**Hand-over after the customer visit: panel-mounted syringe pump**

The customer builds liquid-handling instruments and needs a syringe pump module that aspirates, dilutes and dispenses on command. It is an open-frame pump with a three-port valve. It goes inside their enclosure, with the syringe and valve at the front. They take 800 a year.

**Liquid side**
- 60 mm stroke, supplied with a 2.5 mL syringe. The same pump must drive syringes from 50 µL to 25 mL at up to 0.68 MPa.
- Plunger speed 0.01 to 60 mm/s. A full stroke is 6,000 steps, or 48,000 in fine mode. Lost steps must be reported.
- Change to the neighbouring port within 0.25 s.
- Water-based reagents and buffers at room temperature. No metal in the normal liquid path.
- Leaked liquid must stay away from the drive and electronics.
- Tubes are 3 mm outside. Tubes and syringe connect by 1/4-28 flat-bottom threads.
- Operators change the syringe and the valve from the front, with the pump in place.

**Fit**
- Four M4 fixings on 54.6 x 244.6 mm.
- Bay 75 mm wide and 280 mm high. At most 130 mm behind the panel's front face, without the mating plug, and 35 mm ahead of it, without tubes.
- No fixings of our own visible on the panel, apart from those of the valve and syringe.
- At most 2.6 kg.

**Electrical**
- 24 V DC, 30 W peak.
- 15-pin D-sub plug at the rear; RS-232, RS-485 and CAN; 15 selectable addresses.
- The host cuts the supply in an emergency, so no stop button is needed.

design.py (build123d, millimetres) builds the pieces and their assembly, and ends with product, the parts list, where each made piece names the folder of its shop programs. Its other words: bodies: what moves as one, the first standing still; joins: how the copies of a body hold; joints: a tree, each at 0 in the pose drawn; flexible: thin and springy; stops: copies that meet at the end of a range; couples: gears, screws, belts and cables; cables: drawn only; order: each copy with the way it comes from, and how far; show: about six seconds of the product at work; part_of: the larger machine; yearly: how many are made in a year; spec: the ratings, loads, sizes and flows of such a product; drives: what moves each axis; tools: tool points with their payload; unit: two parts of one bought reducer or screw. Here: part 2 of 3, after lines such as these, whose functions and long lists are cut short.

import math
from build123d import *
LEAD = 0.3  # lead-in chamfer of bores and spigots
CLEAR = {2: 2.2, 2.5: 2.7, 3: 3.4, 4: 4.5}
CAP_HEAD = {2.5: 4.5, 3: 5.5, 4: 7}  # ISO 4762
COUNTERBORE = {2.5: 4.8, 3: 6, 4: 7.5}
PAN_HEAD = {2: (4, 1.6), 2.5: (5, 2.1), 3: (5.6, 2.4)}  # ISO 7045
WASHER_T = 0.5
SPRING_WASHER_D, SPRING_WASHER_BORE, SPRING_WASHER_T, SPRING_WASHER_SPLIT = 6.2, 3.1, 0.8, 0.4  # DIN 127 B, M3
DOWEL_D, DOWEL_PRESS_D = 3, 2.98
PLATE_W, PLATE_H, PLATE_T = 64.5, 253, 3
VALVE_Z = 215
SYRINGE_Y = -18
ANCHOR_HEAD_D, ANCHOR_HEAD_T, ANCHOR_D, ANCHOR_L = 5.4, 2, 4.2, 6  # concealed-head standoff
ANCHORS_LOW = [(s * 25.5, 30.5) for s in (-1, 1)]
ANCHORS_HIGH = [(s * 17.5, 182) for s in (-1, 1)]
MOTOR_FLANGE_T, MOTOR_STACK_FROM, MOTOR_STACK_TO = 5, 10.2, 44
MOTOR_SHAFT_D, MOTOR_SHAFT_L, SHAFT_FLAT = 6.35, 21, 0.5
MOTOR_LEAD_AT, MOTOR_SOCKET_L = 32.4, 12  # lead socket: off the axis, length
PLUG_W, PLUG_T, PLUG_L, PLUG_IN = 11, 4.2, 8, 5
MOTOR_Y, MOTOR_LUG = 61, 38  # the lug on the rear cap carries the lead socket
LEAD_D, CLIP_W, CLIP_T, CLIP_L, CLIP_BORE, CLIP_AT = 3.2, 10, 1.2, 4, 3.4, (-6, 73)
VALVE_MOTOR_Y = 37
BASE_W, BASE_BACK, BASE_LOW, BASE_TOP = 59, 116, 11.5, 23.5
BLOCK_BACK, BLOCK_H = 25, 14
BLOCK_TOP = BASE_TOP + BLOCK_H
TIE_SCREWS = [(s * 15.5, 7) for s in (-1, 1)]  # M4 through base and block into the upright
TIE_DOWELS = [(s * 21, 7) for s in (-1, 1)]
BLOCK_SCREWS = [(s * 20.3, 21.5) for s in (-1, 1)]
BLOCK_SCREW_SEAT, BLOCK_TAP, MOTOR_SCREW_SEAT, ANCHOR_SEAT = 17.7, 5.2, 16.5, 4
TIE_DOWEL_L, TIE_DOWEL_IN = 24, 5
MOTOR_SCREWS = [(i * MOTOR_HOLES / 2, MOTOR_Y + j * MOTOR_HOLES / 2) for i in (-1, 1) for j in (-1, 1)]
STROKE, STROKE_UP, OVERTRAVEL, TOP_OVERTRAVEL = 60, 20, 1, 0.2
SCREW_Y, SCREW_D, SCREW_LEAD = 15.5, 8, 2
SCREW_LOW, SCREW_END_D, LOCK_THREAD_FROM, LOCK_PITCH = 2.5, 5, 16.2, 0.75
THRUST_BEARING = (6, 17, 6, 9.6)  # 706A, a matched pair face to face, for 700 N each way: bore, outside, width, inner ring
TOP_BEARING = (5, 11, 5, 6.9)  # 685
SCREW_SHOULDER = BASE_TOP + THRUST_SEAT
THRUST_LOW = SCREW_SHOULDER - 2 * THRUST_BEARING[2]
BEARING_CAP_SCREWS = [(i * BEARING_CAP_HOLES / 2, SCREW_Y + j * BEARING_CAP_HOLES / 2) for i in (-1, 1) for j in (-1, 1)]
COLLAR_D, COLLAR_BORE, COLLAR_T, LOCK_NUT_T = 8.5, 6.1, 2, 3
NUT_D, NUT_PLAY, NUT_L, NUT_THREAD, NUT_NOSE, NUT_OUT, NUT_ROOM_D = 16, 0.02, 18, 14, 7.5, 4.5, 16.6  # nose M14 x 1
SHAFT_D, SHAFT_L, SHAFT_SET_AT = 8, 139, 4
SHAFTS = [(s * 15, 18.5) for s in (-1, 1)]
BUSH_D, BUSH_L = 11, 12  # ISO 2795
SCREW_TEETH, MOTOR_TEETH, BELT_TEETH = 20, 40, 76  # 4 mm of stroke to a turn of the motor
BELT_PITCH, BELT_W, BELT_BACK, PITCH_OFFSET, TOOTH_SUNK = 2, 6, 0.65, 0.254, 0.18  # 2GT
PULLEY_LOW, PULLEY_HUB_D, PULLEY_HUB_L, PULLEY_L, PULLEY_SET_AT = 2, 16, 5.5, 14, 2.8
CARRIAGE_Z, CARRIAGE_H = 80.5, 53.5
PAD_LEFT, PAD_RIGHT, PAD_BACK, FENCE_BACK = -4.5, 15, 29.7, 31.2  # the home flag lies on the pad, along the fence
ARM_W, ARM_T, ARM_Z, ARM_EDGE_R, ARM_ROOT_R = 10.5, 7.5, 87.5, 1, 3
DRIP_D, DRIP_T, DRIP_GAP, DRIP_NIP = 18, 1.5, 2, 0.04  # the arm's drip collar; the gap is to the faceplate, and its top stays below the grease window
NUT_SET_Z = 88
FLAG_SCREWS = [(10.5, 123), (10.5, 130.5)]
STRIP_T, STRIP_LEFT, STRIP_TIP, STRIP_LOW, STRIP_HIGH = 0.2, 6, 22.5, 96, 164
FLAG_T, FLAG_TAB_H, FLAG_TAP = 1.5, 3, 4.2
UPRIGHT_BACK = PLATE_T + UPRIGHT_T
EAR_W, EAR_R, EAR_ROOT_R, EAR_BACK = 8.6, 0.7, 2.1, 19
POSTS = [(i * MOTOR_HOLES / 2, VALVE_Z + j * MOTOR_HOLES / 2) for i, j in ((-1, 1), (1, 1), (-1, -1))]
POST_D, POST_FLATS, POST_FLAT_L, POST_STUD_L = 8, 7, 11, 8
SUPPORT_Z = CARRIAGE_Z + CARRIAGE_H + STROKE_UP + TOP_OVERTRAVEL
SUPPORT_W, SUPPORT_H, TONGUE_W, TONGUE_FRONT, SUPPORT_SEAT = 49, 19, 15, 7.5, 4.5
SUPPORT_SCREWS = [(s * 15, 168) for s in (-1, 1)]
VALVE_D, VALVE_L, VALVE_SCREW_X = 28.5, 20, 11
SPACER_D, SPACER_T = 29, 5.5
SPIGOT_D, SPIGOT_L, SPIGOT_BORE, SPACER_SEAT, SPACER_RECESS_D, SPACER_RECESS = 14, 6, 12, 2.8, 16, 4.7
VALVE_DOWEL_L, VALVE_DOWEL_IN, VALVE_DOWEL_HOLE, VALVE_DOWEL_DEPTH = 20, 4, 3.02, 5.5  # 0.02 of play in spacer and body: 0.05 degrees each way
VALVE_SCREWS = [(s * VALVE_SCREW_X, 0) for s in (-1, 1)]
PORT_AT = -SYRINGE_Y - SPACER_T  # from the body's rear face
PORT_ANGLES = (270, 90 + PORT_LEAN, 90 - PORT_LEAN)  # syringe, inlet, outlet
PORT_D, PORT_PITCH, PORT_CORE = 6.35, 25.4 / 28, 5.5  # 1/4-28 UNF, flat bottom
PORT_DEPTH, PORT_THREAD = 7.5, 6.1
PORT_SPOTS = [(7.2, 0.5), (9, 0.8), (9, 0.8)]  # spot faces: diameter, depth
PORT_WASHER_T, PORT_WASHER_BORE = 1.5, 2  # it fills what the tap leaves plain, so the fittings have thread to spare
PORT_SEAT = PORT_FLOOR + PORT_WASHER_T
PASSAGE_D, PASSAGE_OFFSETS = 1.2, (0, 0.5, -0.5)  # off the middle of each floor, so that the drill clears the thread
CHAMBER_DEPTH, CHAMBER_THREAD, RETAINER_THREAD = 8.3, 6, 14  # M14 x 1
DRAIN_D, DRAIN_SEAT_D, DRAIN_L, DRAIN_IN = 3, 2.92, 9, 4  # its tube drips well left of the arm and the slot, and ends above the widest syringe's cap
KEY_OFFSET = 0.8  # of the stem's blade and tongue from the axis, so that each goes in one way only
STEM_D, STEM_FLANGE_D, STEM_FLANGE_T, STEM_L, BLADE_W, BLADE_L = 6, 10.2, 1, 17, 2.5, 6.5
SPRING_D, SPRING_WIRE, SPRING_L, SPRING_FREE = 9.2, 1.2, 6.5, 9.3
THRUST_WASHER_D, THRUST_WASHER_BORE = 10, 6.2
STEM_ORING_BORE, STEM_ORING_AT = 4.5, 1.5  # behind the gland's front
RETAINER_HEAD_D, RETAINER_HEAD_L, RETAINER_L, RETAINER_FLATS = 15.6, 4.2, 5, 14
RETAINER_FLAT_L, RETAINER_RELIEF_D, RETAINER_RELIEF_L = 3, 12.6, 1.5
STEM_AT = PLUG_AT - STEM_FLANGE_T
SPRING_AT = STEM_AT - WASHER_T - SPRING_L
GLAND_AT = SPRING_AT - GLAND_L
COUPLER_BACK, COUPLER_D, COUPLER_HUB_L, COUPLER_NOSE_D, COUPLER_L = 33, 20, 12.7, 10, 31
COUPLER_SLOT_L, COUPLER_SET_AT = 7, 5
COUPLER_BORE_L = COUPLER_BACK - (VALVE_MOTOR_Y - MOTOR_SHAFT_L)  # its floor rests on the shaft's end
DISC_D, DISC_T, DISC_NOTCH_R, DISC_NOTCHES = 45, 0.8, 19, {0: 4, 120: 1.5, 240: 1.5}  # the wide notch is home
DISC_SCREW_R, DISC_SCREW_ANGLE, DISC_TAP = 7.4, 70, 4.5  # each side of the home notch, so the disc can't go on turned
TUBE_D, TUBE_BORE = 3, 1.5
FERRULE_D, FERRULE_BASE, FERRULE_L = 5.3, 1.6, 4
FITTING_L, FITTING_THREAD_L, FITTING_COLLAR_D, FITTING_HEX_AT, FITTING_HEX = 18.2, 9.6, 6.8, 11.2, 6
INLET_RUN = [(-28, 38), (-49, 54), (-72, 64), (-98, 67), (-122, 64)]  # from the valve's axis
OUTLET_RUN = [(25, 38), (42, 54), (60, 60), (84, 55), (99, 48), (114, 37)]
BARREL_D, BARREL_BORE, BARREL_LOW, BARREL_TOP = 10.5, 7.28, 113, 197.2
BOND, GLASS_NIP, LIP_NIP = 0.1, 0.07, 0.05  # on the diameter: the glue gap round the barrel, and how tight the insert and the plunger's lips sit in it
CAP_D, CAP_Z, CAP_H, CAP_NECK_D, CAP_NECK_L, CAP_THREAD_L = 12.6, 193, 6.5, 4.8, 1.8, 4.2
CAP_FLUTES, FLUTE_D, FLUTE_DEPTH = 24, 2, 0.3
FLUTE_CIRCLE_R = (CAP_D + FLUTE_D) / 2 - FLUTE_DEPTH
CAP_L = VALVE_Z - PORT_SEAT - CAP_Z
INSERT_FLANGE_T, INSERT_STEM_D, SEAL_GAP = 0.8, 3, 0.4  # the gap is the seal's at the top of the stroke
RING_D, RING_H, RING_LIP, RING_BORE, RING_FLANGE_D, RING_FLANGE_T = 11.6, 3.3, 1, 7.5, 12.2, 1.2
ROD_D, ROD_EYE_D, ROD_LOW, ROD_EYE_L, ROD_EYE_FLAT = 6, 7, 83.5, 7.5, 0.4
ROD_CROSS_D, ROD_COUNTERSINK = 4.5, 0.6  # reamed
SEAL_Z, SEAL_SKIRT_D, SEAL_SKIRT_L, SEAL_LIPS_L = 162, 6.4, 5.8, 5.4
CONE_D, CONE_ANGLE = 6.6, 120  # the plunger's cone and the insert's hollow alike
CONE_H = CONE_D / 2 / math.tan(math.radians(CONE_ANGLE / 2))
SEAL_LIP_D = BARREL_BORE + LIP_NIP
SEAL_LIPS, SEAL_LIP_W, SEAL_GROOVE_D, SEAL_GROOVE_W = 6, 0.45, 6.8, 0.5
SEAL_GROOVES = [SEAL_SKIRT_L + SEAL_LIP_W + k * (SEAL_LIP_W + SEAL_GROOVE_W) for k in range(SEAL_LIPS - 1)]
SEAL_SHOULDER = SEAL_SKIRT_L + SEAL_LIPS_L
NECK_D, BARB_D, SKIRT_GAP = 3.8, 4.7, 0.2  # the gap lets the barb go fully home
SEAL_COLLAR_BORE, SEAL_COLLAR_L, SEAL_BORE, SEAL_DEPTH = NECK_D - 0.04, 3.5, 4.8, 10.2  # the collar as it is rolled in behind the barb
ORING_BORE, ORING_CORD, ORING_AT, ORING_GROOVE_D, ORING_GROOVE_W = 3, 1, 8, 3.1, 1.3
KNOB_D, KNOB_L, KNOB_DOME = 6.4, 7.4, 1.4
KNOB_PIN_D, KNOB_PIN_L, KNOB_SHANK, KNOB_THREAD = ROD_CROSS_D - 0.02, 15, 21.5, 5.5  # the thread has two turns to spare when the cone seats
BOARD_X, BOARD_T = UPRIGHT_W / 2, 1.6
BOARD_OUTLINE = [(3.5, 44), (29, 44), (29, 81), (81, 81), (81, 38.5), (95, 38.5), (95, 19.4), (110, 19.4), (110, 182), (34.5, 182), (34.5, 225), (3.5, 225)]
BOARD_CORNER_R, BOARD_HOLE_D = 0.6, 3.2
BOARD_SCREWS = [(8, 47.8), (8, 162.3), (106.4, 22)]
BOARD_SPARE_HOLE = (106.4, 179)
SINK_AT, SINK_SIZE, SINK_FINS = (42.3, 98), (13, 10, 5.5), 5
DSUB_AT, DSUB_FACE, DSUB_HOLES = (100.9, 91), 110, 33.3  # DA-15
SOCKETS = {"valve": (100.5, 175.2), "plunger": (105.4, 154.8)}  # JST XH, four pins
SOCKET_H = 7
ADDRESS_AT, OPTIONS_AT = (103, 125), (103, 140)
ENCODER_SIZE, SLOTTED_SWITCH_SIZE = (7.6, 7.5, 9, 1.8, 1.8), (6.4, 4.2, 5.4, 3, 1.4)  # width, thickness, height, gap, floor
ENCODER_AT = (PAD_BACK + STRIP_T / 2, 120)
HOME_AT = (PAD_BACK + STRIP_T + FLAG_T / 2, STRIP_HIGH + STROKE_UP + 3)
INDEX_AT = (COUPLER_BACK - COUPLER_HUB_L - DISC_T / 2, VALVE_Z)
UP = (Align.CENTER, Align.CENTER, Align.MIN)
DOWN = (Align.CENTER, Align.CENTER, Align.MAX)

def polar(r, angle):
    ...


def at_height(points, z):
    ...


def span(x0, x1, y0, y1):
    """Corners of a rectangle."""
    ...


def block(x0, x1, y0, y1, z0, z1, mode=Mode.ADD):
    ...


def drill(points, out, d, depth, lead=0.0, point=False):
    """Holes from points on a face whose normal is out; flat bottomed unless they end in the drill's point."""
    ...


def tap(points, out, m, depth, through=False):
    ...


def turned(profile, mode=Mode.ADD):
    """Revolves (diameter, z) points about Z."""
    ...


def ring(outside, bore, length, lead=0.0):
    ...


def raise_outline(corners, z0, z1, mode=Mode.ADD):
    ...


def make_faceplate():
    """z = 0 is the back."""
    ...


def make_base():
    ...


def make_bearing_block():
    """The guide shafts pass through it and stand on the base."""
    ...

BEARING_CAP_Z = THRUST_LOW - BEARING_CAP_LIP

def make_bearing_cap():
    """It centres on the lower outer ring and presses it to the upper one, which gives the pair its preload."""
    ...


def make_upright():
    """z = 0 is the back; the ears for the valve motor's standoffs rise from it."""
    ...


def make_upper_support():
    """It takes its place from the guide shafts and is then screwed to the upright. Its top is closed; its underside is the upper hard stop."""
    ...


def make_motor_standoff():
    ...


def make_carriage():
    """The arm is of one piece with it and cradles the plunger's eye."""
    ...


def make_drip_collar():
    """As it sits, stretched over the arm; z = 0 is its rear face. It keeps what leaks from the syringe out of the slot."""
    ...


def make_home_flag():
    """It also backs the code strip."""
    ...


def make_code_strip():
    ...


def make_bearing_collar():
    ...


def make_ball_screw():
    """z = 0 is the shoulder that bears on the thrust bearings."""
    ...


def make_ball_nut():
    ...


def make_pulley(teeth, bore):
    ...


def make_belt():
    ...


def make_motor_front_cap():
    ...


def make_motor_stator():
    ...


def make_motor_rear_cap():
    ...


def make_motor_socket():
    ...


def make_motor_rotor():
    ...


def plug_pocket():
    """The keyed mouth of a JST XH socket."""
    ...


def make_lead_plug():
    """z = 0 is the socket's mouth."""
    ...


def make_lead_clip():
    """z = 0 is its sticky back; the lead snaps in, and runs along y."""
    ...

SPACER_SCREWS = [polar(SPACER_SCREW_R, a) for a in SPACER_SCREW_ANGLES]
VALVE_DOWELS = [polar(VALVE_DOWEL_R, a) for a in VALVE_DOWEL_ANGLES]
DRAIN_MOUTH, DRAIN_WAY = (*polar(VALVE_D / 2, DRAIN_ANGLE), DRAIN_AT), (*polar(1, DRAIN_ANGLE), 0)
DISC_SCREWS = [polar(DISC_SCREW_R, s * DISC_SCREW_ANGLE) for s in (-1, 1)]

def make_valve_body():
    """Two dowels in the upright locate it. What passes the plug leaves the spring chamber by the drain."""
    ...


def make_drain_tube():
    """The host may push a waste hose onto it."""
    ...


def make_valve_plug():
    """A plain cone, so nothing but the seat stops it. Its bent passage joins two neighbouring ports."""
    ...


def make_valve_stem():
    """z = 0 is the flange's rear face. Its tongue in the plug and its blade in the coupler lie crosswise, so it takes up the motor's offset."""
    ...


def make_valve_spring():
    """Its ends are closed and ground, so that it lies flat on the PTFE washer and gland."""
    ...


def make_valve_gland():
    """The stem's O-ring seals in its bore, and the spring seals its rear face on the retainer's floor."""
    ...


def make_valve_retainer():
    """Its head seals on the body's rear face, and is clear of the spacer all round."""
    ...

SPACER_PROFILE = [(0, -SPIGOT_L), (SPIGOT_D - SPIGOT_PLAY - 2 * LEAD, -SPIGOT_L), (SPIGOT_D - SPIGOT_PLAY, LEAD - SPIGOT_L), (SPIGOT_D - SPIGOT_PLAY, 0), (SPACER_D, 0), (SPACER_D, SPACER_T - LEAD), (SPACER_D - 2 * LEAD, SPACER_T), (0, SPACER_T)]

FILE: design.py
def make_valve_spacer():
    """z = 0 lies on the faceplate. It stays on the pump when the valve is changed. Its reamed holes back the valve's dowels, which carry the syringe's thrust."""
    with BuildPart() as part:
        turned(SPACER_PROFILE)
        front = (0, 0, 1)
        drill([(0, 0, SPACER_T)], front, SPACER_RECESS_D, SPACER_RECESS, LEAD)
        drill([(0, 0, SPACER_T)], front, SPIGOT_BORE, SPACER_T + SPIGOT_L)
        drill(at_height(VALVE_SCREWS, SPACER_T), front, CLEAR[3], SPACER_T)
        drill(at_height(VALVE_DOWELS, SPACER_T), front, VALVE_DOWEL_HOLE, SPACER_T)
        drill(at_height(SPACER_SCREWS, SPACER_T), front, CLEAR[2.5], SPACER_T)
        drill(at_height(SPACER_SCREWS, SPACER_T), front, COUNTERBORE[2.5], SPACER_SEAT)
    return part.part


COUPLER_PROFILE = [(0, 0), (COUPLER_D - 2 * LEAD, 0), (COUPLER_D, LEAD), (COUPLER_D, COUPLER_HUB_L), (COUPLER_NOSE_D, COUPLER_HUB_L), (COUPLER_NOSE_D, COUPLER_L - 0.5), (COUPLER_NOSE_D - 1, COUPLER_L), (0, COUPLER_L)]


def make_valve_coupler():
    """z = 0 is its rear face."""
    with BuildPart() as part:
        turned(COUPLER_PROFILE)
        drill([(0, 0, 0)], (0, 0, -1), MOTOR_SHAFT_D, COUPLER_BORE_L, LEAD)
        with Locations((0, KEY_OFFSET, COUPLER_L)):
            Box(COUPLER_D, BLADE_W, COUPLER_SLOT_L, align=DOWN, mode=Mode.SUBTRACT)
        tap([(-COUPLER_D / 2, 0, COUPLER_SET_AT)], (-1, 0, 0), 4, COUPLER_D / 2, through=True)
        tap(at_height(DISC_SCREWS, COUPLER_HUB_L), (0, 0, 1), 2, DISC_TAP)
    return part.part


def make_valve_disc():
    with BuildPart() as part:
        with BuildSketch():
            Circle(DISC_D / 2)
            Circle(COUPLER_NOSE_D / 2 + 0.1, mode=Mode.SUBTRACT)
            with Locations(*DISC_SCREWS):
                Circle(CLEAR[2] / 2, mode=Mode.SUBTRACT)
            for angle, width in DISC_NOTCHES.items():
                with Locations(polar(DISC_NOTCH_R + 5, angle)):
                    RectangleRounded(10, width, 0.4, rotation=angle, mode=Mode.SUBTRACT)
        extrude(amount=DISC_T)
    return part.part


# ---- Fittings: z = 0 lies on the port's washer
def make_ferrule():
    with BuildPart() as part:
        grip = TUBE_D - 0.08  # as the nut has swaged it
        turned([(grip, 0), (FERRULE_D, 0), (FERRULE_D, FERRULE_BASE), (TUBE_D + 0.5, FERRULE_L), (grip, FERRULE_L)])
    return part.part


def make_tube_nut():
    bore, collar, hexagon = TUBE_D + 0.2, FITTING_THREAD_L, FITTING_HEX_AT
    with BuildPart() as part:
        turned([(FERRULE_D, FERRULE_BASE), (PORT_CORE, FERRULE_BASE), (PORT_D, FERRULE_BASE + 0.5), (PORT_D, collar), (FITTING_COLLAR_D, collar + LEAD), (FITTING_COLLAR_D, hexagon - LEAD),
                (FITTING_HEX, hexagon), (bore, hexagon), (bore, FERRULE_L), (TUBE_D + 0.5, FERRULE_L)])
        with BuildSketch(Plane.XY.offset(hexagon)):
            RegularPolygon(FITTING_HEX / 2, 6, major_radius=False)
            Circle(bore / 2, mode=Mode.SUBTRACT)
        extrude(amount=FITTING_L - hexagon)
    return part.part


def make_tube(angle, run):
    """In the plane of the ports, about the valve's axis."""
    way, mouth = polar(1, angle), polar(PORT_SEAT + FITTING_L + 1, angle)
    with BuildPart() as part:
        with BuildLine() as path:
            Line(polar(PORT_SEAT, angle), mouth)
            Spline(mouth, *run, tangents=(way, (Vector(run[-1]) - Vector(run[-2])).normalized()))
        with BuildSketch(Plane((*polar(PORT_SEAT, angle), 0), z_dir=(*way, 0))):
            Circle(TUBE_D / 2)
            Circle(TUBE_BORE / 2, mode=Mode.SUBTRACT)
        sweep(path=path.wire())
    return part.part


# ---- Syringe: z = 0 is each piece's lower end
CAP_SOCKET = BARREL_TOP + INSERT_FLANGE_T - CAP_Z
CAP_THREAD_FROM = CAP_H + CAP_NECK_L
CAP_THREAD_TO = CAP_THREAD_FROM + CAP_THREAD_L
CAP_PROFILE = [(0, 0), (CAP_D - 1, 0), (CAP_D, 0.5), (CAP_D, CAP_H - 0.5), (CAP_D - 1, CAP_H), (CAP_NECK_D, CAP_H), (CAP_NECK_D, CAP_THREAD_FROM), (PORT_D, CAP_THREAD_FROM),
               (PORT_D, CAP_THREAD_TO - 0.6), (5.15, CAP_THREAD_TO), (5.15, CAP_L), (0, CAP_L)]


def make_syringe_cap():
    with BuildPart() as part:
        turned(CAP_PROFILE)
        drill([(0, 0, 0)], (0, 0, -1), BARREL_D + BOND, CAP_SOCKET, LEAD)
        drill([(0, 0, 0)], (0, 0, -1), INSERT_STEM_D, CAP_L)
        with BuildSketch():  # finger grip
            with PolarLocations(FLUTE_CIRCLE_R, CAP_FLUTES):
                Circle(FLUTE_D / 2)
        extrude(amount=CAP_H, mode=Mode.SUBTRACT)
    return part.part


INSERT_Z = SEAL_Z + SEAL_SHOULDER + STROKE_UP + SEAL_GAP
INSERT_PLUG_L = BARREL_TOP - INSERT_Z
INSERT_L = CAP_Z + CAP_L - INSERT_Z
INSERT_PROFILE = [(0, 0), (BARREL_BORE - 0.2, 0), (BARREL_BORE + GLASS_NIP, LEAD), (BARREL_BORE + GLASS_NIP, INSERT_PLUG_L), (BARREL_D - 0.1, INSERT_PLUG_L), (BARREL_D - 0.1, INSERT_PLUG_L + INSERT_FLANGE_T),
                  (INSERT_STEM_D + 0.04, INSERT_PLUG_L + INSERT_FLANGE_T), (INSERT_STEM_D + 0.04, INSERT_L - LEAD), (INSERT_STEM_D - 0.3, INSERT_L), (0, INSERT_L)]


def make_cap_insert():
    """Keeps the liquid off the steel cap."""
    with BuildPart() as part:
        turned(INSERT_PROFILE)
        Cone(CONE_D / 2, 0, CONE_H, align=UP, mode=Mode.SUBTRACT)
        drill([(0, 0, 0)], (0, 0, -1), PASSAGE_D, INSERT_L)
    return part.part


RING_PROFILE = [(0, 0), (RING_FLANGE_D - 1, 0), (RING_FLANGE_D, 0.5), (RING_FLANGE_D, RING_FLANGE_T), (RING_D, RING_FLANGE_T), (RING_D, RING_H - 0.15), (RING_D - 0.3, RING_H), (0, RING_H)]


def make_barrel_ring():
    with BuildPart() as part:
        turned(RING_PROFILE)
        drill([(0, 0, RING_H)], (0, 0, 1), BARREL_D + BOND, RING_H - RING_LIP)
        drill([(0, 0, 0)], (0, 0, -1), RING_BORE, RING_H)
    return part.part


ROD_L, BARB_AT, ROD_ORING_AT, ROD_TIP = (SEAL_Z - ROD_LOW + z for z in (-SKIRT_GAP, SEAL_COLLAR_L, ORING_AT, SEAL_DEPTH))
ROD_PROFILE = [(0, 0), (ROD_EYE_D - 2 * LEAD, 0), (ROD_EYE_D, LEAD), (ROD_EYE_D, ROD_EYE_L - 0.5), (ROD_D, ROD_EYE_L), (ROD_D, ROD_L), (BARB_D, ROD_L),
               (BARB_D, ROD_TIP - LEAD), (BARB_D - 2 * LEAD, ROD_TIP), (0, ROD_TIP)]
ROD_GROOVES = [(NECK_D, ROD_L, BARB_AT), (ORING_GROOVE_D, ROD_ORING_AT - ORING_GROOVE_W / 2, ROD_ORING_AT + ORING_GROOVE_W / 2)]


def make_plunger_rod():
    """Its head is the barb: the seal's collar lies in the neck, behind a square shoulder. The upper groove takes the O-ring."""
    with BuildPart() as part:
        turned(ROD_PROFILE)
        for d, low, high in ROD_GROOVES:
            turned(span(d, ROD_D, low, high), Mode.SUBTRACT)
        block(-ROD_EYE_D, ROD_EYE_D, -ROD_EYE_D, ROD_EYE_FLAT - ROD_EYE_D / 2, 0, ROD_EYE_L, Mode.SUBTRACT)
        drill([(0, ROD_EYE_FLAT - ROD_EYE_D / 2, ARM_Z - ROD_LOW)], (0, -1, 0), ROD_CROSS_D, ROD_EYE_D, ROD_COUNTERSINK)
    return part.part


SEAL_PROFILE = [(0, 0), (SEAL_SKIRT_D, 0), (SEAL_SKIRT_D, SEAL_SKIRT_L), (SEAL_LIP_D, SEAL_SKIRT_L), (SEAL_LIP_D, SEAL_SHOULDER - 0.15), (SEAL_LIP_D - 0.3, SEAL_SHOULDER),
                (CONE_D, SEAL_SHOULDER), (0, SEAL_SHOULDER + CONE_H)]


def make_plunger_seal():
    """The rod pushes on the floor of its bore and pulls on its collar. That is rolled into the neck after fitting, hot, so that the PTFE keeps the shape.
    Only the O-ring backs the lips: they drag with 35 N at most, and the collar holds about 100."""
    with BuildPart() as part:
        turned(SEAL_PROFILE)
        for z in SEAL_GROOVES:
            turned(span(SEAL_GROOVE_D, 2 * SEAL_LIP_D, z, z + SEAL_GROOVE_W), Mode.SUBTRACT)
        drill([(0, 0, 0)], (0, 0, -1), SEAL_COLLAR_BORE, SEAL_COLLAR_L, LEAD)
        drill([(0, 0, SEAL_COLLAR_L)], (0, 0, -1), SEAL_BORE, SEAL_DEPTH - SEAL_COLLAR_L)
    return part.part


KNOB_SEAT_D = ROD_CROSS_D + 2 * ROD_COUNTERSINK
KNOB_PROFILE = [(2.2, -KNOB_SHANK), (3, 0.4 - KNOB_SHANK), (3, -KNOB_PIN_L), (KNOB_PIN_D - 2 * LEAD, -KNOB_PIN_L), (KNOB_PIN_D, LEAD - KNOB_PIN_L),
                (KNOB_PIN_D, (KNOB_PIN_D - KNOB_SEAT_D) / 2), (KNOB_D, (KNOB_D - KNOB_SEAT_D) / 2)]


def make_plunger_screw():
    """z = 0 is the flat of the rod's eye. Its cone centres the eye, its fitted shank carries the thrust into the arm, and its thread only draws it in.
    The fine knurl that is rolled on the head is drawn smooth"""
    with BuildPart() as part:
        with BuildSketch(Plane.XZ):
            with BuildLine():
                Polyline((0, KNOB_L), (0, -KNOB_SHANK), *[(d / 2, z) for d, z in KNOB_PROFILE], (KNOB_D / 2, KNOB_L - KNOB_DOME))
                TangentArc((0, KNOB_L), (KNOB_D / 2, KNOB_L - KNOB_DOME), tangent=(1, 0))
            make_face()
        revolve(axis=Axis.Z)
    return part.part


# ---- Board and the parts on it that other pieces meet: z = 0 lies on the board
def make_controller_board():
    with BuildPart() as part:
        raise_outline([(*c, BOARD_CORNER_R) for c in BOARD_OUTLINE], 0, BOARD_T)
        plug_holes = [(DSUB_AT[0], DSUB_AT[1] + s * DSUB_HOLES / 2) for s in (-1, 1)]
        drill(at_height([*BOARD_SCREWS, BOARD_SPARE_HOLE, *plug_holes], 0), (0, 0, -1), BOARD_HOLE_D, BOARD_T)
    return part.part


def make_heat_sink():
    length, width, height = SINK_SIZE
    fin = 0.9
    with BuildPart() as part:
        Box(length, width, 1.4, align=UP)
        with GridLocations(0, (width - fin) / (SINK_FINS - 1), 1, SINK_FINS):
            Box(length, fin, height, align=UP)
    return part.part


def make_fork(width, thickness, height, gap, floor):
    """A slotted optical part; the gap runs along y."""
    with BuildPart() as part:
        Box(width, thickness, height, align=UP)
        with Locations((0, 0, floor)):
            Box(gap, thickness, height, align=UP, mode=Mode.SUBTRACT)
    return part.part


def make_board_socket():
    with BuildPart() as part:
        Box(12.4, 5.8, SOCKET_H, align=UP)
        with Locations((0, 0, SOCKET_H)):
            plug_pocket()
    return part.part


def make_host_connector():
    """DA-15 plug, right-angled; it looks along -x."""
    face, middle = DSUB_AT[0] - DSUB_FACE, 6.3
    with BuildPart() as part:
        block(face, 3.2, -19.6, 19.6, 0, 2.5)
        block(face, 3.2, -13, 13, 0, 10.5)
        block(face - 0.8, face + 2, -19.6, 19.6, 0, 12.5)
        mouth = Plane((face - 0.8, 0, middle), x_dir=(0, 1, 0), z_dir=(-1, 0, 0))
        with BuildSketch(mouth):
            shell = Trapezoid(26.6, 9, 80)
            fillet(shell.vertices(), 2.4)
            offset(amount=-0.4, mode=Mode.SUBTRACT)
            with Locations(*[((k - 3.5) * 2.77, -1.42) for k in range(8)], *[((k - 3) * 2.77, 1.42) for k in range(7)]):
                Circle(0.5)
        extrude(amount=5.2)
        with BuildSketch(mouth):
            with GridLocations(DSUB_HOLES, 0, 2, 1):
                RegularPolygon(2.7, 6)
                Circle(1.4, mode=Mode.SUBTRACT)
        extrude(amount=4.8)
    return part.part


def make_address_switch():
    """Rotary, sixteen positions; set from behind."""
    with BuildPart() as part:
        Box(10, 10, 10.5, align=UP)
        with Locations(Plane((-5, 0, 5.5), z_dir=(-1, 0, 0))):
            Cylinder(3, 1.5, align=UP)
            with Locations((0, 0, 0.6)):
                Box(0.8, 4.5, 1, align=UP, mode=Mode.SUBTRACT)
    return part.part


def make_option_switch():
    """Four piano keys, set from behind."""
    with BuildPart() as part:
        Box(9.8, 11.7, 7, align=UP)
        with Locations((-5.7, 0, 4)):
            with GridLocations(0, 2.54, 1, 4):
                Box(1.8, 1.5, 1.5, align=UP)
    return part.part


# ---- Standard parts
def shank(m, length):
    turned([(0, -length), (0.76 * m, -length), (m, 0.12 * m - length), (m, 0), (0, 0)])


def hex_socket(across, top, depth):
    with BuildSketch(Plane.XY.offset(top), mode=Mode.PRIVATE) as key:
        RegularPolygon(across / 2, 6, major_radius=False)
    extrude(key.sketch, -depth, mode=Mode.SUBTRACT)


def make_cap_screw(m, length):
    with BuildPart() as part:
        Cylinder(CAP_HEAD[m] / 2, m, align=UP)
        chamfer(part.edges().sort_by(Axis.Z)[-1], 0.09 * m)
        shank(m, length)
        hex_socket({2.5: 2, 3: 2.5, 4: 3}[m], m, 0.55 * m)
    return part.part


def make_pan_screw(m, length):
    d, h = PAN_HEAD[m]
    with BuildPart() as part:
        Cylinder(d / 2, h, align=UP)
        fillet(part.edges().sort_by(Axis.Z)[-1], 0.55 * h)
        shank(m, length)
        with Locations((0, 0, h)):
            for turn in (0, 90):
                Box(0.55 * d, 0.12 * d, 0.6 * h, rotation=(0, 0, turn), align=DOWN, mode=Mode.SUBTRACT)
    return part.part


def make_set_screw(m, length):
    with BuildPart() as part:
        shank(m, length)
        hex_socket(m / 2, 0, 0.5 * m)
    return part.part


def make_lock_nut():
    with BuildPart() as part:
        with BuildSketch():
            RegularPolygon(5, 6, major_radius=False)
            Circle(THRUST_BEARING[0] / 2, mode=Mode.SUBTRACT)
        extrude(amount=LOCK_NUT_T)
        turned([(0, 0), (10, 0), (11.6, 0.6), (11.6, LOCK_NUT_T - 0.6), (10, LOCK_NUT_T), (0, LOCK_NUT_T)], Mode.INTERSECT)
    return part.part


def make_keps_nut():
    """M3 nut with a captive toothed washer, which holds it while the screw is driven from below."""
    with BuildPart() as part:
        with BuildSketch():
            Circle(3.5)
            with PolarLocations(3.5, 10):
                Rectangle(1.2, 0.7, mode=Mode.SUBTRACT)
        extrude(amount=0.7)
        with BuildSketch(Plane.XY.offset(0.7)):
            RegularPolygon(2.75, 6, major_radius=False)
        extrude(amount=2.4)
        Hole(1.5)
    return part.part


def make_panel_anchor():
    with BuildPart() as part:
        turned([(0, -ANCHOR_HEAD_T), (ANCHOR_HEAD_D + 0.04, -ANCHOR_HEAD_T), (ANCHOR_HEAD_D + 0.04, 0), (ANCHOR_D, 0), (ANCHOR_D, ANCHOR_L - 0.2), (ANCHOR_D - 0.4, ANCHOR_L), (0, ANCHOR_L)])
        drill([(0, 0, ANCHOR_L)], (0, 0, 1), 3, ANCHOR_L + 1)
    return part.part


def make_bearing(size):
    bore, outside, width, race = size
    return ring(race, bore, width), ring(outside, race + 0.4, width, LEAD)


def make_oring(bore):
    with BuildPart() as part:
        Torus((bore + ORING_CORD) / 2, ORING_CORD / 2)
    return part.part


def make_spring_washer():
    """As it sits, pressed flat."""
    with BuildPart() as part:
        Cylinder(SPRING_WASHER_D / 2, SPRING_WASHER_T, align=UP)
        Hole(SPRING_WASHER_BORE / 2)
        block(0, SPRING_WASHER_D, -SPRING_WASHER_SPLIT / 2, SPRING_WASHER_SPLIT / 2, 0, SPRING_WASHER_T, Mode.SUBTRACT)
    return part.part


# ---- Places
def forward(x, y, z):
    """Its z points to the front, its y up."""
    return Location(Plane((x, y, z), x_dir=(1, 0, 0), z_dir=(0, -1, 0)))


def backward(x, y, z):
    return Location(Plane((x, y, z), x_dir=(1, 0, 0), z_dir=(0, 1, 0)))


def downward(x, y, z):
    return Location((x, y, z), (180, 0, 0))


def leftward(x, y, z):
    return Location(Plane((x, y, z), x_dir=(0, -1, 0), z_dir=(-1, 0, 0)))


def rightward(x, y, z):
    return Location(Plane((x, y, z), x_dir=(0, 1, 0), z_dir=(1, 0, 0)))


MOTORS = [downward(0, MOTOR_Y, BASE_TOP), forward(0, VALVE_MOTOR_Y, VALVE_Z)]
MOTOR_MOUTHS = [m * Pos(0, -MOTOR_LEAD_AT, MOTOR_SOCKET_L - MOTOR_STACK_TO) for m in MOTORS]
BOARD_SOCKETS = [leftward(BOARD_X, *SOCKETS[k]) * Rot(0, 0, 90) for k in ("plunger", "valve")]
BOARD_MOUTHS = [s * Pos(0, 0, SOCKET_H) for s in BOARD_SOCKETS]
CLIP = backward(CLIP_AT[0], MOTOR_Y + MOTOR_LUG, CLIP_AT[1])
VALVE = forward(0, -SPACER_T, VALVE_Z)
COUPLER = forward(0, COUPLER_BACK, VALVE_Z)
PORTS = [VALVE * Location(Plane((*polar(PORT_SEAT, a), PORT_AT), x_dir=(0, 0, 1), z_dir=(*polar(1, a), 0))) for a in PORT_ANGLES]
DRAIN = VALVE * Location(Plane(DRAIN_MOUTH, x_dir=(0, 0, 1), z_dir=DRAIN_WAY)) * Pos(0, 0, -DRAIN_IN)

if __name__ == "__main__":
    thrust_inner, thrust_outer = make_bearing(THRUST_BEARING)
    top_inner, top_outer = make_bearing(TOP_BEARING)
    thrust_places = [Pos(0, SCREW_Y, THRUST_LOW + k * THRUST_BEARING[2]) for k in (1, 0)]
    front_cap, stator, rear_cap, motor_socket, rotor = make_motor_front_cap(), make_motor_stator(), make_motor_rear_cap(), make_motor_socket(), make_motor_rotor()
    shaft = ring(SHAFT_D - 0.01, 0, SHAFT_L, 0.5)
    bush, washer = ring(BUSH_D + 0.04, SHAFT_D + 0.04, BUSH_L, LEAD), ring(7, 3.2, WASHER_T)
    tie_dowel, port_washer = ring(DOWEL_D, 0, TIE_DOWEL_L, LEAD), ring(PORT_CORE + 0.08, PORT_WASHER_BORE, PORT_WASHER_T)
    anchor, standoff, keps_nut, plug, board_socket = make_panel_anchor(), make_motor_standoff(), make_keps_nut(), make_lead_plug(), make_board_socket()

    slotted_switch, ferrule, tube_nut = make_fork(*SLOTTED_SWITCH_SIZE), make_ferrule(), make_tube_nut()
    set_screw, pan_screw = make_set_screw(3, 5), make_pan_screw(3, 6)
    board_face, flag_face = BOARD_X + BOARD_T, PAD_BACK + STRIP_T + FLAG_T
    assembly = Compound(children=[
        forward(0, PLATE_T, 0) * make_faceplate(),  # Faceplate-1
        *[backward(x, PLATE_T, z) * anchor for x, z in ANCHORS_LOW + ANCHORS_HIGH],  # Panel anchor
        Location() * make_base(),  # Base-1
        Pos(0, 0, BASE_TOP) * make_bearing_block(),  # Bearing block-1
        forward(0, UPRIGHT_BACK, 0) * make_upright(),  # Upright-1
        Pos(0, 0, SUPPORT_Z) * make_upper_support(),  # Upper support-1
        *[Pos(x, y, BLOCK_TOP + TIE_DOWEL_IN - TIE_DOWEL_L) * tie_dowel for x, y in TIE_DOWELS],  # Frame dowel
        *[downward(x, y, BASE_LOW) * make_cap_screw(4, 35) for x, y in TIE_SCREWS],  # Tie screw
        *[downward(x, y, BLOCK_SCREW_SEAT) * make_cap_screw(3, 10) for x, y in BLOCK_SCREWS],  # Block screw
        *[backward(x, BLOCK_BACK - SUPPORT_SEAT, z) * make_cap_screw(4, 16) for x, z in SUPPORT_SCREWS],  # Support screw
        *[backward(x, BLOCK_BACK - ANCHOR_SEAT, z) * make_cap_screw(3, 16) for x, z in ANCHORS_LOW],  # Faceplate screw
        *[backward(x, UPRIGHT_BACK, z) * washer for x, z in ANCHORS_HIGH],  # Washer
        *[backward(x, UPRIGHT_BACK + WASHER_T, z) * pan_screw for x, z in ANCHORS_HIGH],  # Pan screw
        *[Pos(x, y, BASE_TOP) * shaft for x, y in SHAFTS],  # Guide shaft
        *[place * thrust_inner for place in thrust_places],  # Thrust bearing inner ring
        *[place * thrust_outer for place in thrust_places],  # Thrust bearing outer ring
        Pos(0, 0, BEARING_CAP_Z) * make_bearing_cap(),  # Bearing cap-1
        *[downward(x, y, BEARING_CAP_Z) * make_cap_screw(2.5, 10) for x, y in BEARING_CAP_SCREWS],  # Bearing cap screw
        Pos(0, SCREW_Y, SUPPORT_Z) * top_inner,  # Top bearing inner ring-1
        Pos(0, SCREW_Y, SUPPORT_Z) * top_outer,  # Top bearing outer ring-1
        Pos(0, SCREW_Y, SCREW_SHOULDER) * make_ball_screw(),  # Ball screw-1
        Pos(0, SCREW_Y, CARRIAGE_Z - NUT_OUT) * make_ball_nut(),  # Ball nut-1
        Pos(0, SCREW_Y, THRUST_LOW - COLLAR_T) * make_bearing_collar(),  # Bearing collar-1
        Pos(0, SCREW_Y, THRUST_LOW - COLLAR_T - LOCK_NUT_T) * make_lock_nut(),  # Lock nut-1
        Pos(0, SCREW_Y, PULLEY_LOW) * make_pulley(SCREW_TEETH, SCREW_END_D),  # Screw pulley-1
        Pos(0, MOTOR_Y, PULLEY_LOW) * make_pulley(MOTOR_TEETH, MOTOR_SHAFT_D),  # Motor pulley-1
        Pos(0, SCREW_Y, PULLEY_LOW + (PULLEY_HUB_L + PULLEY_L - BELT_W) / 2) * make_belt(),  # Belt-1
        *[leftward(SHAFT_FLAT - d / 2 - 5, y, PULLEY_LOW + PULLEY_SET_AT) * set_screw for d, y in ((SCREW_END_D, SCREW_Y), (MOTOR_SHAFT_D, MOTOR_Y))],  # Set screw
        backward(0, SCREW_Y + (NUT_D - NUT_PLAY) / 2 + 5, NUT_SET_Z) * set_screw,  # Set screw-3
        leftward(SHAFTS[0][0] - SHAFT_D / 2 - 5, SHAFTS[0][1], SUPPORT_Z + SHAFT_SET_AT) * set_screw,  # Set screw-4
        rightward(SHAFTS[1][0] + SHAFT_D / 2 + 5, SHAFTS[1][1], SUPPORT_Z + SHAFT_SET_AT) * set_screw,  # Set screw-5
        Pos(0, 0, CARRIAGE_Z) * make_carriage(),  # Carriage-1
        forward(0, -DRIP_GAP, ARM_Z) * make_drip_collar(),  # Drip collar-1
        *[Pos(x, y, z) * bush for z in (CARRIAGE_Z, CARRIAGE_Z + CARRIAGE_H - BUSH_L) for x, y in SHAFTS],  # Guide bush
        forward(0, PAD_BACK + STRIP_T, 0) * make_code_strip(),  # Code strip-1
        forward(0, flag_face, 0) * make_home_flag(),  # Home flag-1
        *[backward(x, flag_face, z) * make_pan_screw(2.5, 5) for x, z in FLAG_SCREWS],  # Flag screw
        *[place * front_cap for place in MOTORS],  # Motor front cap
        *[place * stator for place in MOTORS],  # Motor stator
        *[place * rear_cap for place in MOTORS],  # Motor rear cap
        *[place * motor_socket for place in MOTORS],  # Motor socket
        *[place * rotor for place in MOTORS],  # Motor rotor
        *[downward(x, y, MOTOR_SCREW_SEAT) * make_cap_screw(3, 20) for x, y in MOTOR_SCREWS],  # Plunger motor screw
        *[Pos(x, y, BASE_TOP + MOTOR_FLANGE_T) * keps_nut for x, y in MOTOR_SCREWS],  # Motor nut
        *[backward(x, EAR_BACK, z) * standoff for x, z in POSTS],  # Motor standoff
        *[backward(x, VALVE_MOTOR_Y + MOTOR_FLANGE_T, z) * make_cap_screw(4, 12) for x, z in POSTS],  # Valve motor screw
        COUPLER * make_valve_coupler(),  # Valve coupler-1
        leftward(SHAFT_FLAT - MOTOR_SHAFT_D / 2 - 6, COUPLER_BACK - COUPLER_SET_AT, VALVE_Z) * make_set_screw(4, 6),  # Coupler screw-1
        COUPLER * Pos(0, 0, COUPLER_HUB_L) * make_valve_disc(),  # Valve disc-1
        *[COUPLER * Pos(x, y, COUPLER_HUB_L + DISC_T) * make_pan_screw(2, 4) for x, y in DISC_SCREWS],  # Disc screw
        forward(0, 0, VALVE_Z) * make_valve_spacer(),  # Valve spacer-1
        *[VALVE * Pos(x, y, -SPACER_SEAT) * make_cap_screw(2.5, 12) for x, y in SPACER_SCREWS],  # Spacer screw
        *[VALVE * Pos(x, y, VALVE_DOWEL_IN - VALVE_DOWEL_L) * ring(DOWEL_D, 0, VALVE_DOWEL_L, LEAD) for x, y in VALVE_DOWELS],  # Valve dowel
        VALVE * make_valve_body(),  # Valve body-1
        DRAIN * make_drain_tube(),  # Drain tube-1
        VALVE * make_valve_plug(),  # Valve plug-1
        VALVE * Pos(0, 0, STEM_AT) * make_valve_stem(),  # Valve stem-1
        VALVE * Pos(0, 0, SPRING_AT - STEM_ORING_AT) * make_oring(STEM_ORING_BORE),  # Stem O-ring-1
        VALVE * Pos(0, 0, SPRING_AT + SPRING_L) * ring(THRUST_WASHER_D, THRUST_WASHER_BORE, WASHER_T),  # Thrust washer-1
        VALVE * Pos(0, 0, SPRING_AT) * make_valve_spring(),  # Valve spring-1
        VALVE * Pos(0, 0, GLAND_AT) * make_valve_gland(),  # Valve gland-1
        VALVE * make_valve_retainer(),  # Valve retainer-1
        *[VALVE * Pos(x, y, VALVE_L) * Rot(0, 0, 45) * make_pan_screw(3, 35) for x, y in VALVE_SCREWS],  # Valve screw
        *[port * Pos(0, 0, -PORT_WASHER_T) * port_washer for port in PORTS],  # Port washer
        *[port * ferrule for port in PORTS[1:]],  # Ferrule
        *[port * tube_nut for port in PORTS[1:]],  # Tube nut
        VALVE * Pos(0, 0, PORT_AT) * make_tube(PORT_ANGLES[1], INLET_RUN),  # Inlet tube-1
        VALVE * Pos(0, 0, PORT_AT) * make_tube(PORT_ANGLES[2], OUTLET_RUN),  # Outlet tube-1
        Pos(0, SYRINGE_Y, CAP_Z) * make_syringe_cap(),  # Syringe cap-1
        Pos(0, SYRINGE_Y, INSERT_Z) * make_cap_insert(),  # Cap insert-1
        Pos(0, SYRINGE_Y, BARREL_LOW) * ring(BARREL_D, BARREL_BORE, BARREL_TOP - BARREL_LOW),  # Syringe barrel-1
        Pos(0, SYRINGE_Y, BARREL_LOW - RING_LIP) * make_barrel_ring(),  # Barrel ring-1
        Pos(0, SYRINGE_Y, ROD_LOW) * make_plunger_rod(),  # Plunger rod-1
        Pos(0, SYRINGE_Y, SEAL_Z) * make_plunger_seal(),  # Plunger seal-1
        Pos(0, SYRINGE_Y, SEAL_Z + ORING_AT) * make_oring(ORING_BORE),  # Plunger O-ring-1
        forward(0, SYRINGE_Y + ROD_EYE_FLAT - ROD_EYE_D / 2, ARM_Z) * make_plunger_screw(),  # Plunger screw-1
        rightward(BOARD_X, 0, 0) * make_controller_board(),  # Controller board-1
        *[rightward(board_face, y, z) * washer for y, z in BOARD_SCREWS],  # Washer
        *[rightward(board_face + WASHER_T, y, z) * pan_screw for y, z in BOARD_SCREWS[:2]],  # Pan screw
        rightward(board_face + WASHER_T, *BOARD_SCREWS[2]) * make_spring_washer(),  # Spring washer-1
        rightward(board_face + WASHER_T + SPRING_WASHER_T, *BOARD_SCREWS[2]) * make_pan_screw(3, 8),  # Board screw-1
        rightward(board_face, *SINK_AT) * make_heat_sink(),  # Heat sink-1
        leftward(BOARD_X, *ENCODER_AT) * make_fork(*ENCODER_SIZE),  # Encoder module-1
        *[leftward(BOARD_X, *at) * slotted_switch for at in (HOME_AT, INDEX_AT)],  # Slotted switch
        leftward(BOARD_X, *DSUB_AT) * make_host_connector(),  # Host connector-1
        leftward(BOARD_X, *ADDRESS_AT) * make_address_switch(),  # Address switch-1
        leftward(BOARD_X, *OPTIONS_AT) * make_option_switch(),  # Option switch-1
        *[place * board_socket for place in BOARD_SOCKETS],  # Board socket
        *[place * plug for place in MOTOR_MOUTHS + BOARD_MOUTHS],  # Lead plug
        CLIP * make_lead_clip(),  # Lead clip-1
    ])


def copies(name, *numbers):
    return [f"{name}-{n}" for n in numbers]


def made(name, material, finish, **more):
    return {name: {"folder": name.lower().replace(" ", "_"), "material": material, "finish": finish, **more}}


def thread(male, d, pitch, start, end):
    return {"male": male, "d": d, "pitch": pitch, "from": start, "to": end}


def pulley_threads(bore):
    return [thread(False, 3, 0.5, [-PULLEY_HUB_D / 2, 0, PULLEY_SET_AT], [-bore / 2, 0, PULLEY_SET_AT])]


def put(names, way=None, travel=None, **more):
    return {"put": [names] if isinstance(names, str) else names, **({"from": way, "travel": travel} if way else {}), **more}


def group(name, *steps):
    return {"group": name, "steps": list(steps)}


def motor_parts(n):
    return [f"Motor {part}-{n}" for part in ("front cap", "stator", "rear cap", "socket", "rotor")]


def lead(k, *between):
    """A motor's lead, from the plug in the motor to the plug on the board."""
    start, end = (place * Pos(0, 0, PLUG_L - PLUG_IN) for place in (MOTOR_MOUTHS[k], BOARD_MOUTHS[k]))
    ends = [["frame", list(start.position), list(start.z_axis.direction)], ["frame", list(end.position), list(-end.z_axis.direction)]]
    return {"d": LEAD_D, "finish": "black rubber", "through": [ends[0], *[["frame", *point] for point in between], ends[1]]}


ALLOY, STAINLESS, WHITE = "aluminium 6061-T6", "stainless steel 303", "white plastic"
BLACK, MATT_BLACK = "#1c1c1e anodised aluminium", "#38383a anodised aluminium"
STEPPER = "hybrid stepper motor NEMA 23 x 55, 1.8 deg, 2.8 A, 0.8 ohm, 0.9 N m"
BALL_SCREW = "ball screw 8 x 2 with preloaded M14 x 1 nose nut, ends machined"
THRUST_PAIR = "angular-contact ball bearing 706A, 6 x 17 x 6, matched DF pair with light preload"
ABOVE, BELOW, FRONT, REAR, LEFT, RIGHT = [0, 0, 1], [0, 0, -1], [0, -1, 0], [0, 1, 0], [-1, 0, 0], [1, 0, 0]
PORT_WAYS = [list(port.z_axis.direction) for port in PORTS]
ON_BOARD = ["Encoder module-1", *copies("Slotted switch", 1, 2), "Host connector-1", "Address switch-1", "Option switch-1", *copies("Board socket", 1, 2)]
THROUGH_CLIP = [(list((CLIP * Pos(0, y, CLIP_T + CLIP_BORE / 2)).position), ABOVE) for y in (CLIP_L / 2, -CLIP_L / 2)]
TUBE_ENDS = [[x, SYRINGE_Y, VALVE_Z + z] for x, z in (polar(PORT_SEAT + FITTING_L, a) for a in PORT_ANGLES[1:])]

product = {
    "name": "OEM syringe pump module",
    "yearly": 800,
    "part_of": "liquid-handling instrument",
    "pieces": {
        **made("Faceplate", ALLOY, MATT_BLACK),
        **made("Base", ALLOY, BLACK),
        **made("Bearing block", ALLOY, BLACK),
        **made("Bearing cap", ALLOY, BLACK),
        **made("Upright", ALLOY, BLACK),
        **made("Upper support", ALLOY, BLACK),
        **made("Carriage", ALLOY, BLACK),
        **made("Motor standoff", STAINLESS, "stainless steel", threads=[thread(True, 4, 0.7, [0, 0, -1.5], [0, 0, -POST_STUD_L])]),
        **made("Bearing collar", STAINLESS, "stainless steel"),
        **made("Home flag", "stainless steel 304", "stainless steel"),
        **made("Valve coupler", STAINLESS, "stainless steel"),
        **made("Valve disc", "stainless steel 304", "stainless steel"),
        **made("Valve spacer", ALLOY, BLACK),
        **made("Valve body", "PP", "#ececec plastic", threads=[
            thread(False, RETAINER_THREAD, 1, [0, 0, 0], [0, 0, CHAMBER_THREAD]),
            *[thread(False, PORT_D, PORT_PITCH, [*polar(VALVE_D / 2 - spot, a), PORT_AT], [*polar(VALVE_D / 2 - PORT_THREAD, a), PORT_AT]) for a, (_, spot) in zip(PORT_ANGLES, PORT_SPOTS)]]),
        **made("Drain tube", "stainless steel 316", "stainless steel"),
        **made("Valve plug", "PTFE", WHITE),
        **made("Valve stem", STAINLESS, "stainless steel"),
        **made("Valve spring", "stainless steel 304", "stainless steel"),
        **made("Valve gland", "PTFE", WHITE),
        **made("Valve retainer", STAINLESS, "stainless steel", threads=[thread(True, RETAINER_THREAD, 1, [0, 0, RETAINER_RELIEF_L], [0, 0, RETAINER_L])]),
        **made("Syringe cap", STAINLESS, "stainless steel", threads=[thread(True, PORT_D, PORT_PITCH, [0, 0, CAP_THREAD_FROM], [0, 0, CAP_THREAD_TO])]),
        **made("Cap insert", "PTFE", WHITE),
        **made("Barrel ring", STAINLESS, "stainless steel"),
        **made("Plunger rod", "stainless steel 316", "stainless steel"),
        **made("Plunger seal", "PTFE", WHITE, set=True),
        **made("Plunger screw", STAINLESS, "stainless steel", threads=[thread(True, 3, 0.5, [0, 0, KNOB_THREAD - KNOB_SHANK], [0, 0, -KNOB_SHANK])]),
        **made("Controller board", "FR4", "#0aa562 plastic"),
        "Motor front cap": {"bought": STEPPER, "finish": "aluminium", "material": "aluminium", "grams": 55},
        "Motor stator": {"bought": STEPPER, "finish": "#1e1e20 paint", "material": "steel", "grams": 340},
        "Motor rear cap": {"bought": STEPPER, "finish": "aluminium", "material": "aluminium", "grams": 50},
        "Motor socket": {"bought": STEPPER, "finish": WHITE, "material": "PA6", "grams": 2},
        "Motor rotor": {"bought": STEPPER, "finish": "steel", "material": "steel", "grams": 160},
        "Ball screw": {"bought": BALL_SCREW, "finish": "steel", "material": "bearing steel 100Cr6", "grams": 48,
                       "threads": [thread(True, THRUST_BEARING[0], LOCK_PITCH, [0, 0, LOCK_THREAD_FROM - SCREW_SHOULDER], [0, 0, THRUST_LOW - 0.5 - SCREW_SHOULDER])]},
        "Ball nut": {"bought": BALL_SCREW, "finish": "steel", "material": "bearing steel 100Cr6", "grams": 26, "threads": [thread(True, NUT_THREAD, 1, [0, 0, NUT_L], [0, 0, NUT_L + NUT_NOSE])]},
        "Guide shaft": {"bought": "hardened and ground shaft 8 h6 x 139", "finish": "chrome", "material": "hardened shaft steel", "grams": 55},
        "Guide bush": {"bought": "sintered bronze bush ISO 2795 8 x 11 x 12", "finish": "bronze", "material": "sintered bronze", "grams": 3.6},
        "Thrust bearing inner ring": {"bought": THRUST_PAIR, "finish": "steel", "material": "bearing steel 100Cr6", "grams": 2},
        "Thrust bearing outer ring": {"bought": THRUST_PAIR, "finish": "steel", "material": "bearing steel 100Cr6", "grams": 4},
        "Top bearing inner ring": {"bought": "BEARING 685"},
        "Top bearing outer ring": {"bought": "BEARING 685"},
        "Screw pulley": {"bought": "timing pulley 2GT 20 teeth, bore 5", "finish": "aluminium", "material": "aluminium", "grams": 5, "threads": pulley_threads(SCREW_END_D)},
        "Motor pulley": {"bought": "timing pulley 2GT 40 teeth, bore 6.35", "finish": "aluminium", "material": "aluminium", "grams": 13, "threads": pulley_threads(MOTOR_SHAFT_D)},
        "Belt": {"bought": "timing belt 152-2GT-6", "finish": "black rubber", "material": "rubber CR", "grams": 1.2},
        "Drip collar": {"bought": "collar punched from 1.5 FKM sheet, 18 across, hole 10 x 7", "finish": "black rubber", "material": "rubber FKM", "grams": 0.5},
        "Code strip": {"bought": "encoder code strip, film, 180 lines an inch", "finish": "#8a8f94 plastic", "material": "PET", "grams": 0.3},
        "Encoder module": {"bought": "optical encoder module, two channels, 180 lines an inch, 5 V", "finish": "black plastic", "material": "PC", "grams": 1},
        "Slotted switch": {"bought": "slotted optical sensor EE-SX1106, 5 V", "finish": "black plastic", "material": "PC", "grams": 0.3},
        "Host connector": {"bought": "D-sub plug DA-15, right-angled, 5 A", "finish": "zinc steel", "material": "steel", "grams": 12},
        "Address switch": {"bought": "rotary code switch, 16 positions, right-angled", "finish": "#2a4fa0 plastic", "material": "PA6", "grams": 1},
        "Option switch": {"bought": "piano DIP switch, 4 poles", "finish": "#c0281e plastic", "material": "PA6", "grams": 1},
        "Board socket": {"bought": "JST B4B-XH-A header, 3 A", "finish": WHITE, "material": "PA6", "grams": 0.5},
        "Lead plug": {"bought": "JST XHP-4 plug, 3 A", "finish": WHITE, "material": "PA6", "grams": 0.5},
        "Lead clip": {"bought": "stick-on cable clip 10 x 10 for a 3 mm lead", "finish": "black plastic", "material": "PA6", "grams": 0.2},
        "Heat sink": {"bought": "stick-on heat sink 13 x 10 x 5.5", "finish": "aluminium", "material": "aluminium", "grams": 1.2},
        "Syringe barrel": {"bought": "precision-bore borosilicate glass tube 10.5 x 7.28 x 84.2", "finish": "clear", "material": "glass", "grams": 8.4},
        "Plunger O-ring": {"bought": "ORING 3x1", "material": "rubber FKM"},
        "Stem O-ring": {"bought": "ORING 4.5x1", "material": "rubber FKM"},
        "Thrust washer": {"bought": "PTFE washer 6.2 x 10 x 0.5", "finish": WHITE, "material": "PTFE", "grams": 0.05},
        "Port washer": {"bought": "PTFE sealing washer for 1/4-28 ports, 1.5 thick", "finish": WHITE, "material": "PTFE", "grams": 0.07},
        "Ferrule": {"bought": "flangeless ETFE ferrule for 3 mm tube", "finish": "#d8e2ee plastic", "material": "PTFE", "grams": 0.1},  # PTFE stands for ETFE
        "Tube nut": {"bought": "flangeless PEEK nut 1/4-28 for 3 mm tube", "finish": "#dccfb8 plastic", "material": "PEEK", "grams": 0.5,
                     "threads": [thread(True, PORT_D, PORT_PITCH, [0, 0, FERRULE_BASE], [0, 0, FITTING_THREAD_L])]},
        "Inlet tube": {"bought": "PTFE tube 3 x 1.5", "finish": "#f2f2f2 plastic", "material": "PTFE", "grams": 1.6, "flexible": True},
        "Outlet tube": {"bought": "PTFE tube 3 x 1.5", "finish": "#f2f2f2 plastic", "material": "PTFE", "grams": 1.6, "flexible": True},
        "Panel anchor": {"bought": "concealed-head clinch standoff M3 x 6", "finish": "stainless steel", "material": "stainless steel 303", "grams": 0.7,
                         "threads": [thread(False, 3, 0.5, [0, 0, ANCHOR_L], [0, 0, -1])]},
        "Motor nut": {"bought": "Keps nut M3 with toothed washer", "finish": "zinc steel", "material": "steel", "grams": 0.5, "threads": [thread(False, 3, 0.5, [0, 0, 0.7], [0, 0, 3.1])]},
        "Frame dowel": {"bought": "ISO2338 3x24"},
        "Valve dowel": {"bought": "ISO2338 3x20", "finish": "stainless steel"},
        "Tie screw": {"bought": "ISO4762 M4x35", "finish": "stainless steel"},
        "Block screw": {"bought": "ISO4762 M3x10", "finish": "stainless steel"},
        "Bearing cap screw": {"bought": "ISO4762 M2.5x10", "finish": "stainless steel"},
        "Support screw": {"bought": "ISO4762 M4x16", "finish": "stainless steel"},
        "Faceplate screw": {"bought": "ISO4762 M3x16", "finish": "stainless steel"},
        "Plunger motor screw": {"bought": "ISO4762 M3x20", "finish": "stainless steel"},
        "Valve motor screw": {"bought": "ISO4762 M4x12", "finish": "stainless steel"},
        "Spacer screw": {"bought": "ISO4762 M2.5x12", "finish": "stainless steel"},
        "Pan screw": {"bought": "ISO7045 M3x6", "finish": "stainless steel"},
        "Board screw": {"bought": "ISO7045 M3x8", "finish": "stainless steel"},
        "Valve screw": {"bought": "ISO7045 M3x35", "finish": "stainless steel"},
        "Flag screw": {"bought": "ISO7045 M2.5x5", "finish": "stainless steel"},
        "Disc screw": {"bought": "ISO7045 M2x4", "finish": "stainless steel"},
        # The set screws, the bearing cap's screws and the lock nut go on with a threadlocker that a tool undoes; it is not listed as a join
        "Set screw": {"bought": "ISO4026 M3x5"},
        "Coupler screw": {"bought": "ISO4026 M4x6", "finish": "stainless steel"},
        "Lock nut": {"bought": "ISO4035 M6x0.75"},  # a thin nut of that standard's sizes with a fine thread
        "Washer": {"bought": "ISO7089 M3", "finish": "stainless steel"},
        "Spring washer": {"bought": "split lock washer DIN 127 B M3", "finish": "stainless steel", "material": "stainless spring steel 301", "grams": 0.13},
    },
    "bodies": {
        "frame": [],
        "carriage": ["Carriage-1", *copies("Guide bush", 1, 2, 3, 4), "Ball nut-1", "Set screw-3", "Code strip-1", "Home flag-1", *copies("Flag screw", 1, 2),
                     "Drip collar-1", "Plunger rod-1", "Plunger seal-1", "Plunger O-ring-1", "Plunger screw-1"],
        "spindle": ["Ball screw-1", *copies("Thrust bearing inner ring", 1, 2), "Top bearing inner ring-1", "Bearing collar-1", "Lock nut-1", "Screw pulley-1", "Set screw-1"],
        "plunger rotor": ["Motor rotor-1", "Motor pulley-1", "Set screw-2"],
        "valve rotor": ["Motor rotor-2", "Valve coupler-1", "Coupler screw-1", "Valve disc-1", *copies("Disc screw", 1, 2), "Valve stem-1", "Stem O-ring-1", "Valve plug-1"],
    },
    "joins": [
        *[[anchor, "Faceplate-1", "press"] for anchor in copies("Panel anchor", 1, 2, 3, 4)],
        *[[dowel, "Bearing block-1", "press"] for dowel in copies("Frame dowel", 1, 2)],
        *[[dowel, "Upright-1", "press"] for dowel in copies("Valve dowel", 1, 2)],
        *[[bush, "Carriage-1", "press"] for bush in copies("Guide bush", 1, 2, 3, 4)],
        ["Top bearing outer ring-1", "Upper support-1", "press"],
        ["Code strip-1", "Home flag-1", "glue"],
        ["Drip collar-1", "Carriage-1", "press"],
        *[[washer, "Valve body-1", "press"] for washer in copies("Port washer", 1, 2, 3)],
        ["Drain tube-1", "Valve body-1", "press"],
        ["Cap insert-1", "Syringe cap-1", "press"],
        ["Cap insert-1", "Syringe barrel-1", "press"],
        ["Syringe barrel-1", "Syringe cap-1", "glue"],
        ["Barrel ring-1", "Syringe barrel-1", "glue"],
        ["Plunger seal-1", "Plunger rod-1", "crimp"],
        # No tool crimps the ferrules: each tube nut squeezes its own onto the tube as it is tightened
        ["Ferrule-1", "Inlet tube-1", "crimp"],
        ["Ferrule-2", "Outlet tube-1", "crimp"],
        ["Heat sink-1", "Controller board-1", "glue"],
        ["Lead clip-1", "Motor rear cap-1", "glue"],
        *[[part, "Controller board-1", "solder"] for part in ON_BOARD],
        # The plugs hold by their friction lock and are pulled by hand
        *[[f"Lead plug-{k + 1}", socket, "press"] for k, socket in enumerate(copies("Motor socket", 1, 2) + copies("Board socket", 1, 2))],
    ],
    "joints": [
        {"name": "plunger", "type": "slide", "on": "frame", "moves": "carriage", "at": [0, SCREW_Y, ARM_Z], "axis": [0, 0, 1], "range": [STROKE_UP - STROKE, STROKE_UP]},
        {"name": "screw", "type": "hinge", "on": "frame", "moves": "spindle", "at": [0, SCREW_Y, BASE_TOP], "axis": [0, 0, 1]},
        {"name": "plunger motor", "type": "hinge", "on": "frame", "moves": "plunger rotor", "at": [0, MOTOR_Y, BASE_TOP], "axis": [0, 0, 1]},
        {"name": "valve", "type": "hinge", "on": "frame", "moves": "valve rotor", "at": [0, SYRINGE_Y, VALVE_Z], "axis": [0, -1, 0]},
    ],
    "couples": [
        {"follows": "screw", "drive": "plunger", "ratio": -360 / SCREW_LEAD, "between": ["Ball screw-1", "Ball nut-1"], "unit": True},
        {"follows": "plunger motor", "drive": "screw", "ratio": SCREW_TEETH / MOTOR_TEETH, "between": ["Motor pulley-1", "Screw pulley-1"], "belt": "Belt-1"},
    ],
    # Zero lies a stored number of steps past the home flag's edge, so the plunger is never stalled; the upper stop meets before the seal can.
    # The stops lie 0.2 and 1 beyond the stroke
    "stops": [
        {"joint": "plunger", "at": STROKE_UP, "between": ["Carriage-1", "Upper support-1"]},
        {"joint": "plunger", "at": STROKE_UP - STROKE, "between": ["Ball nut-1", "Bearing block-1"]},
    ],
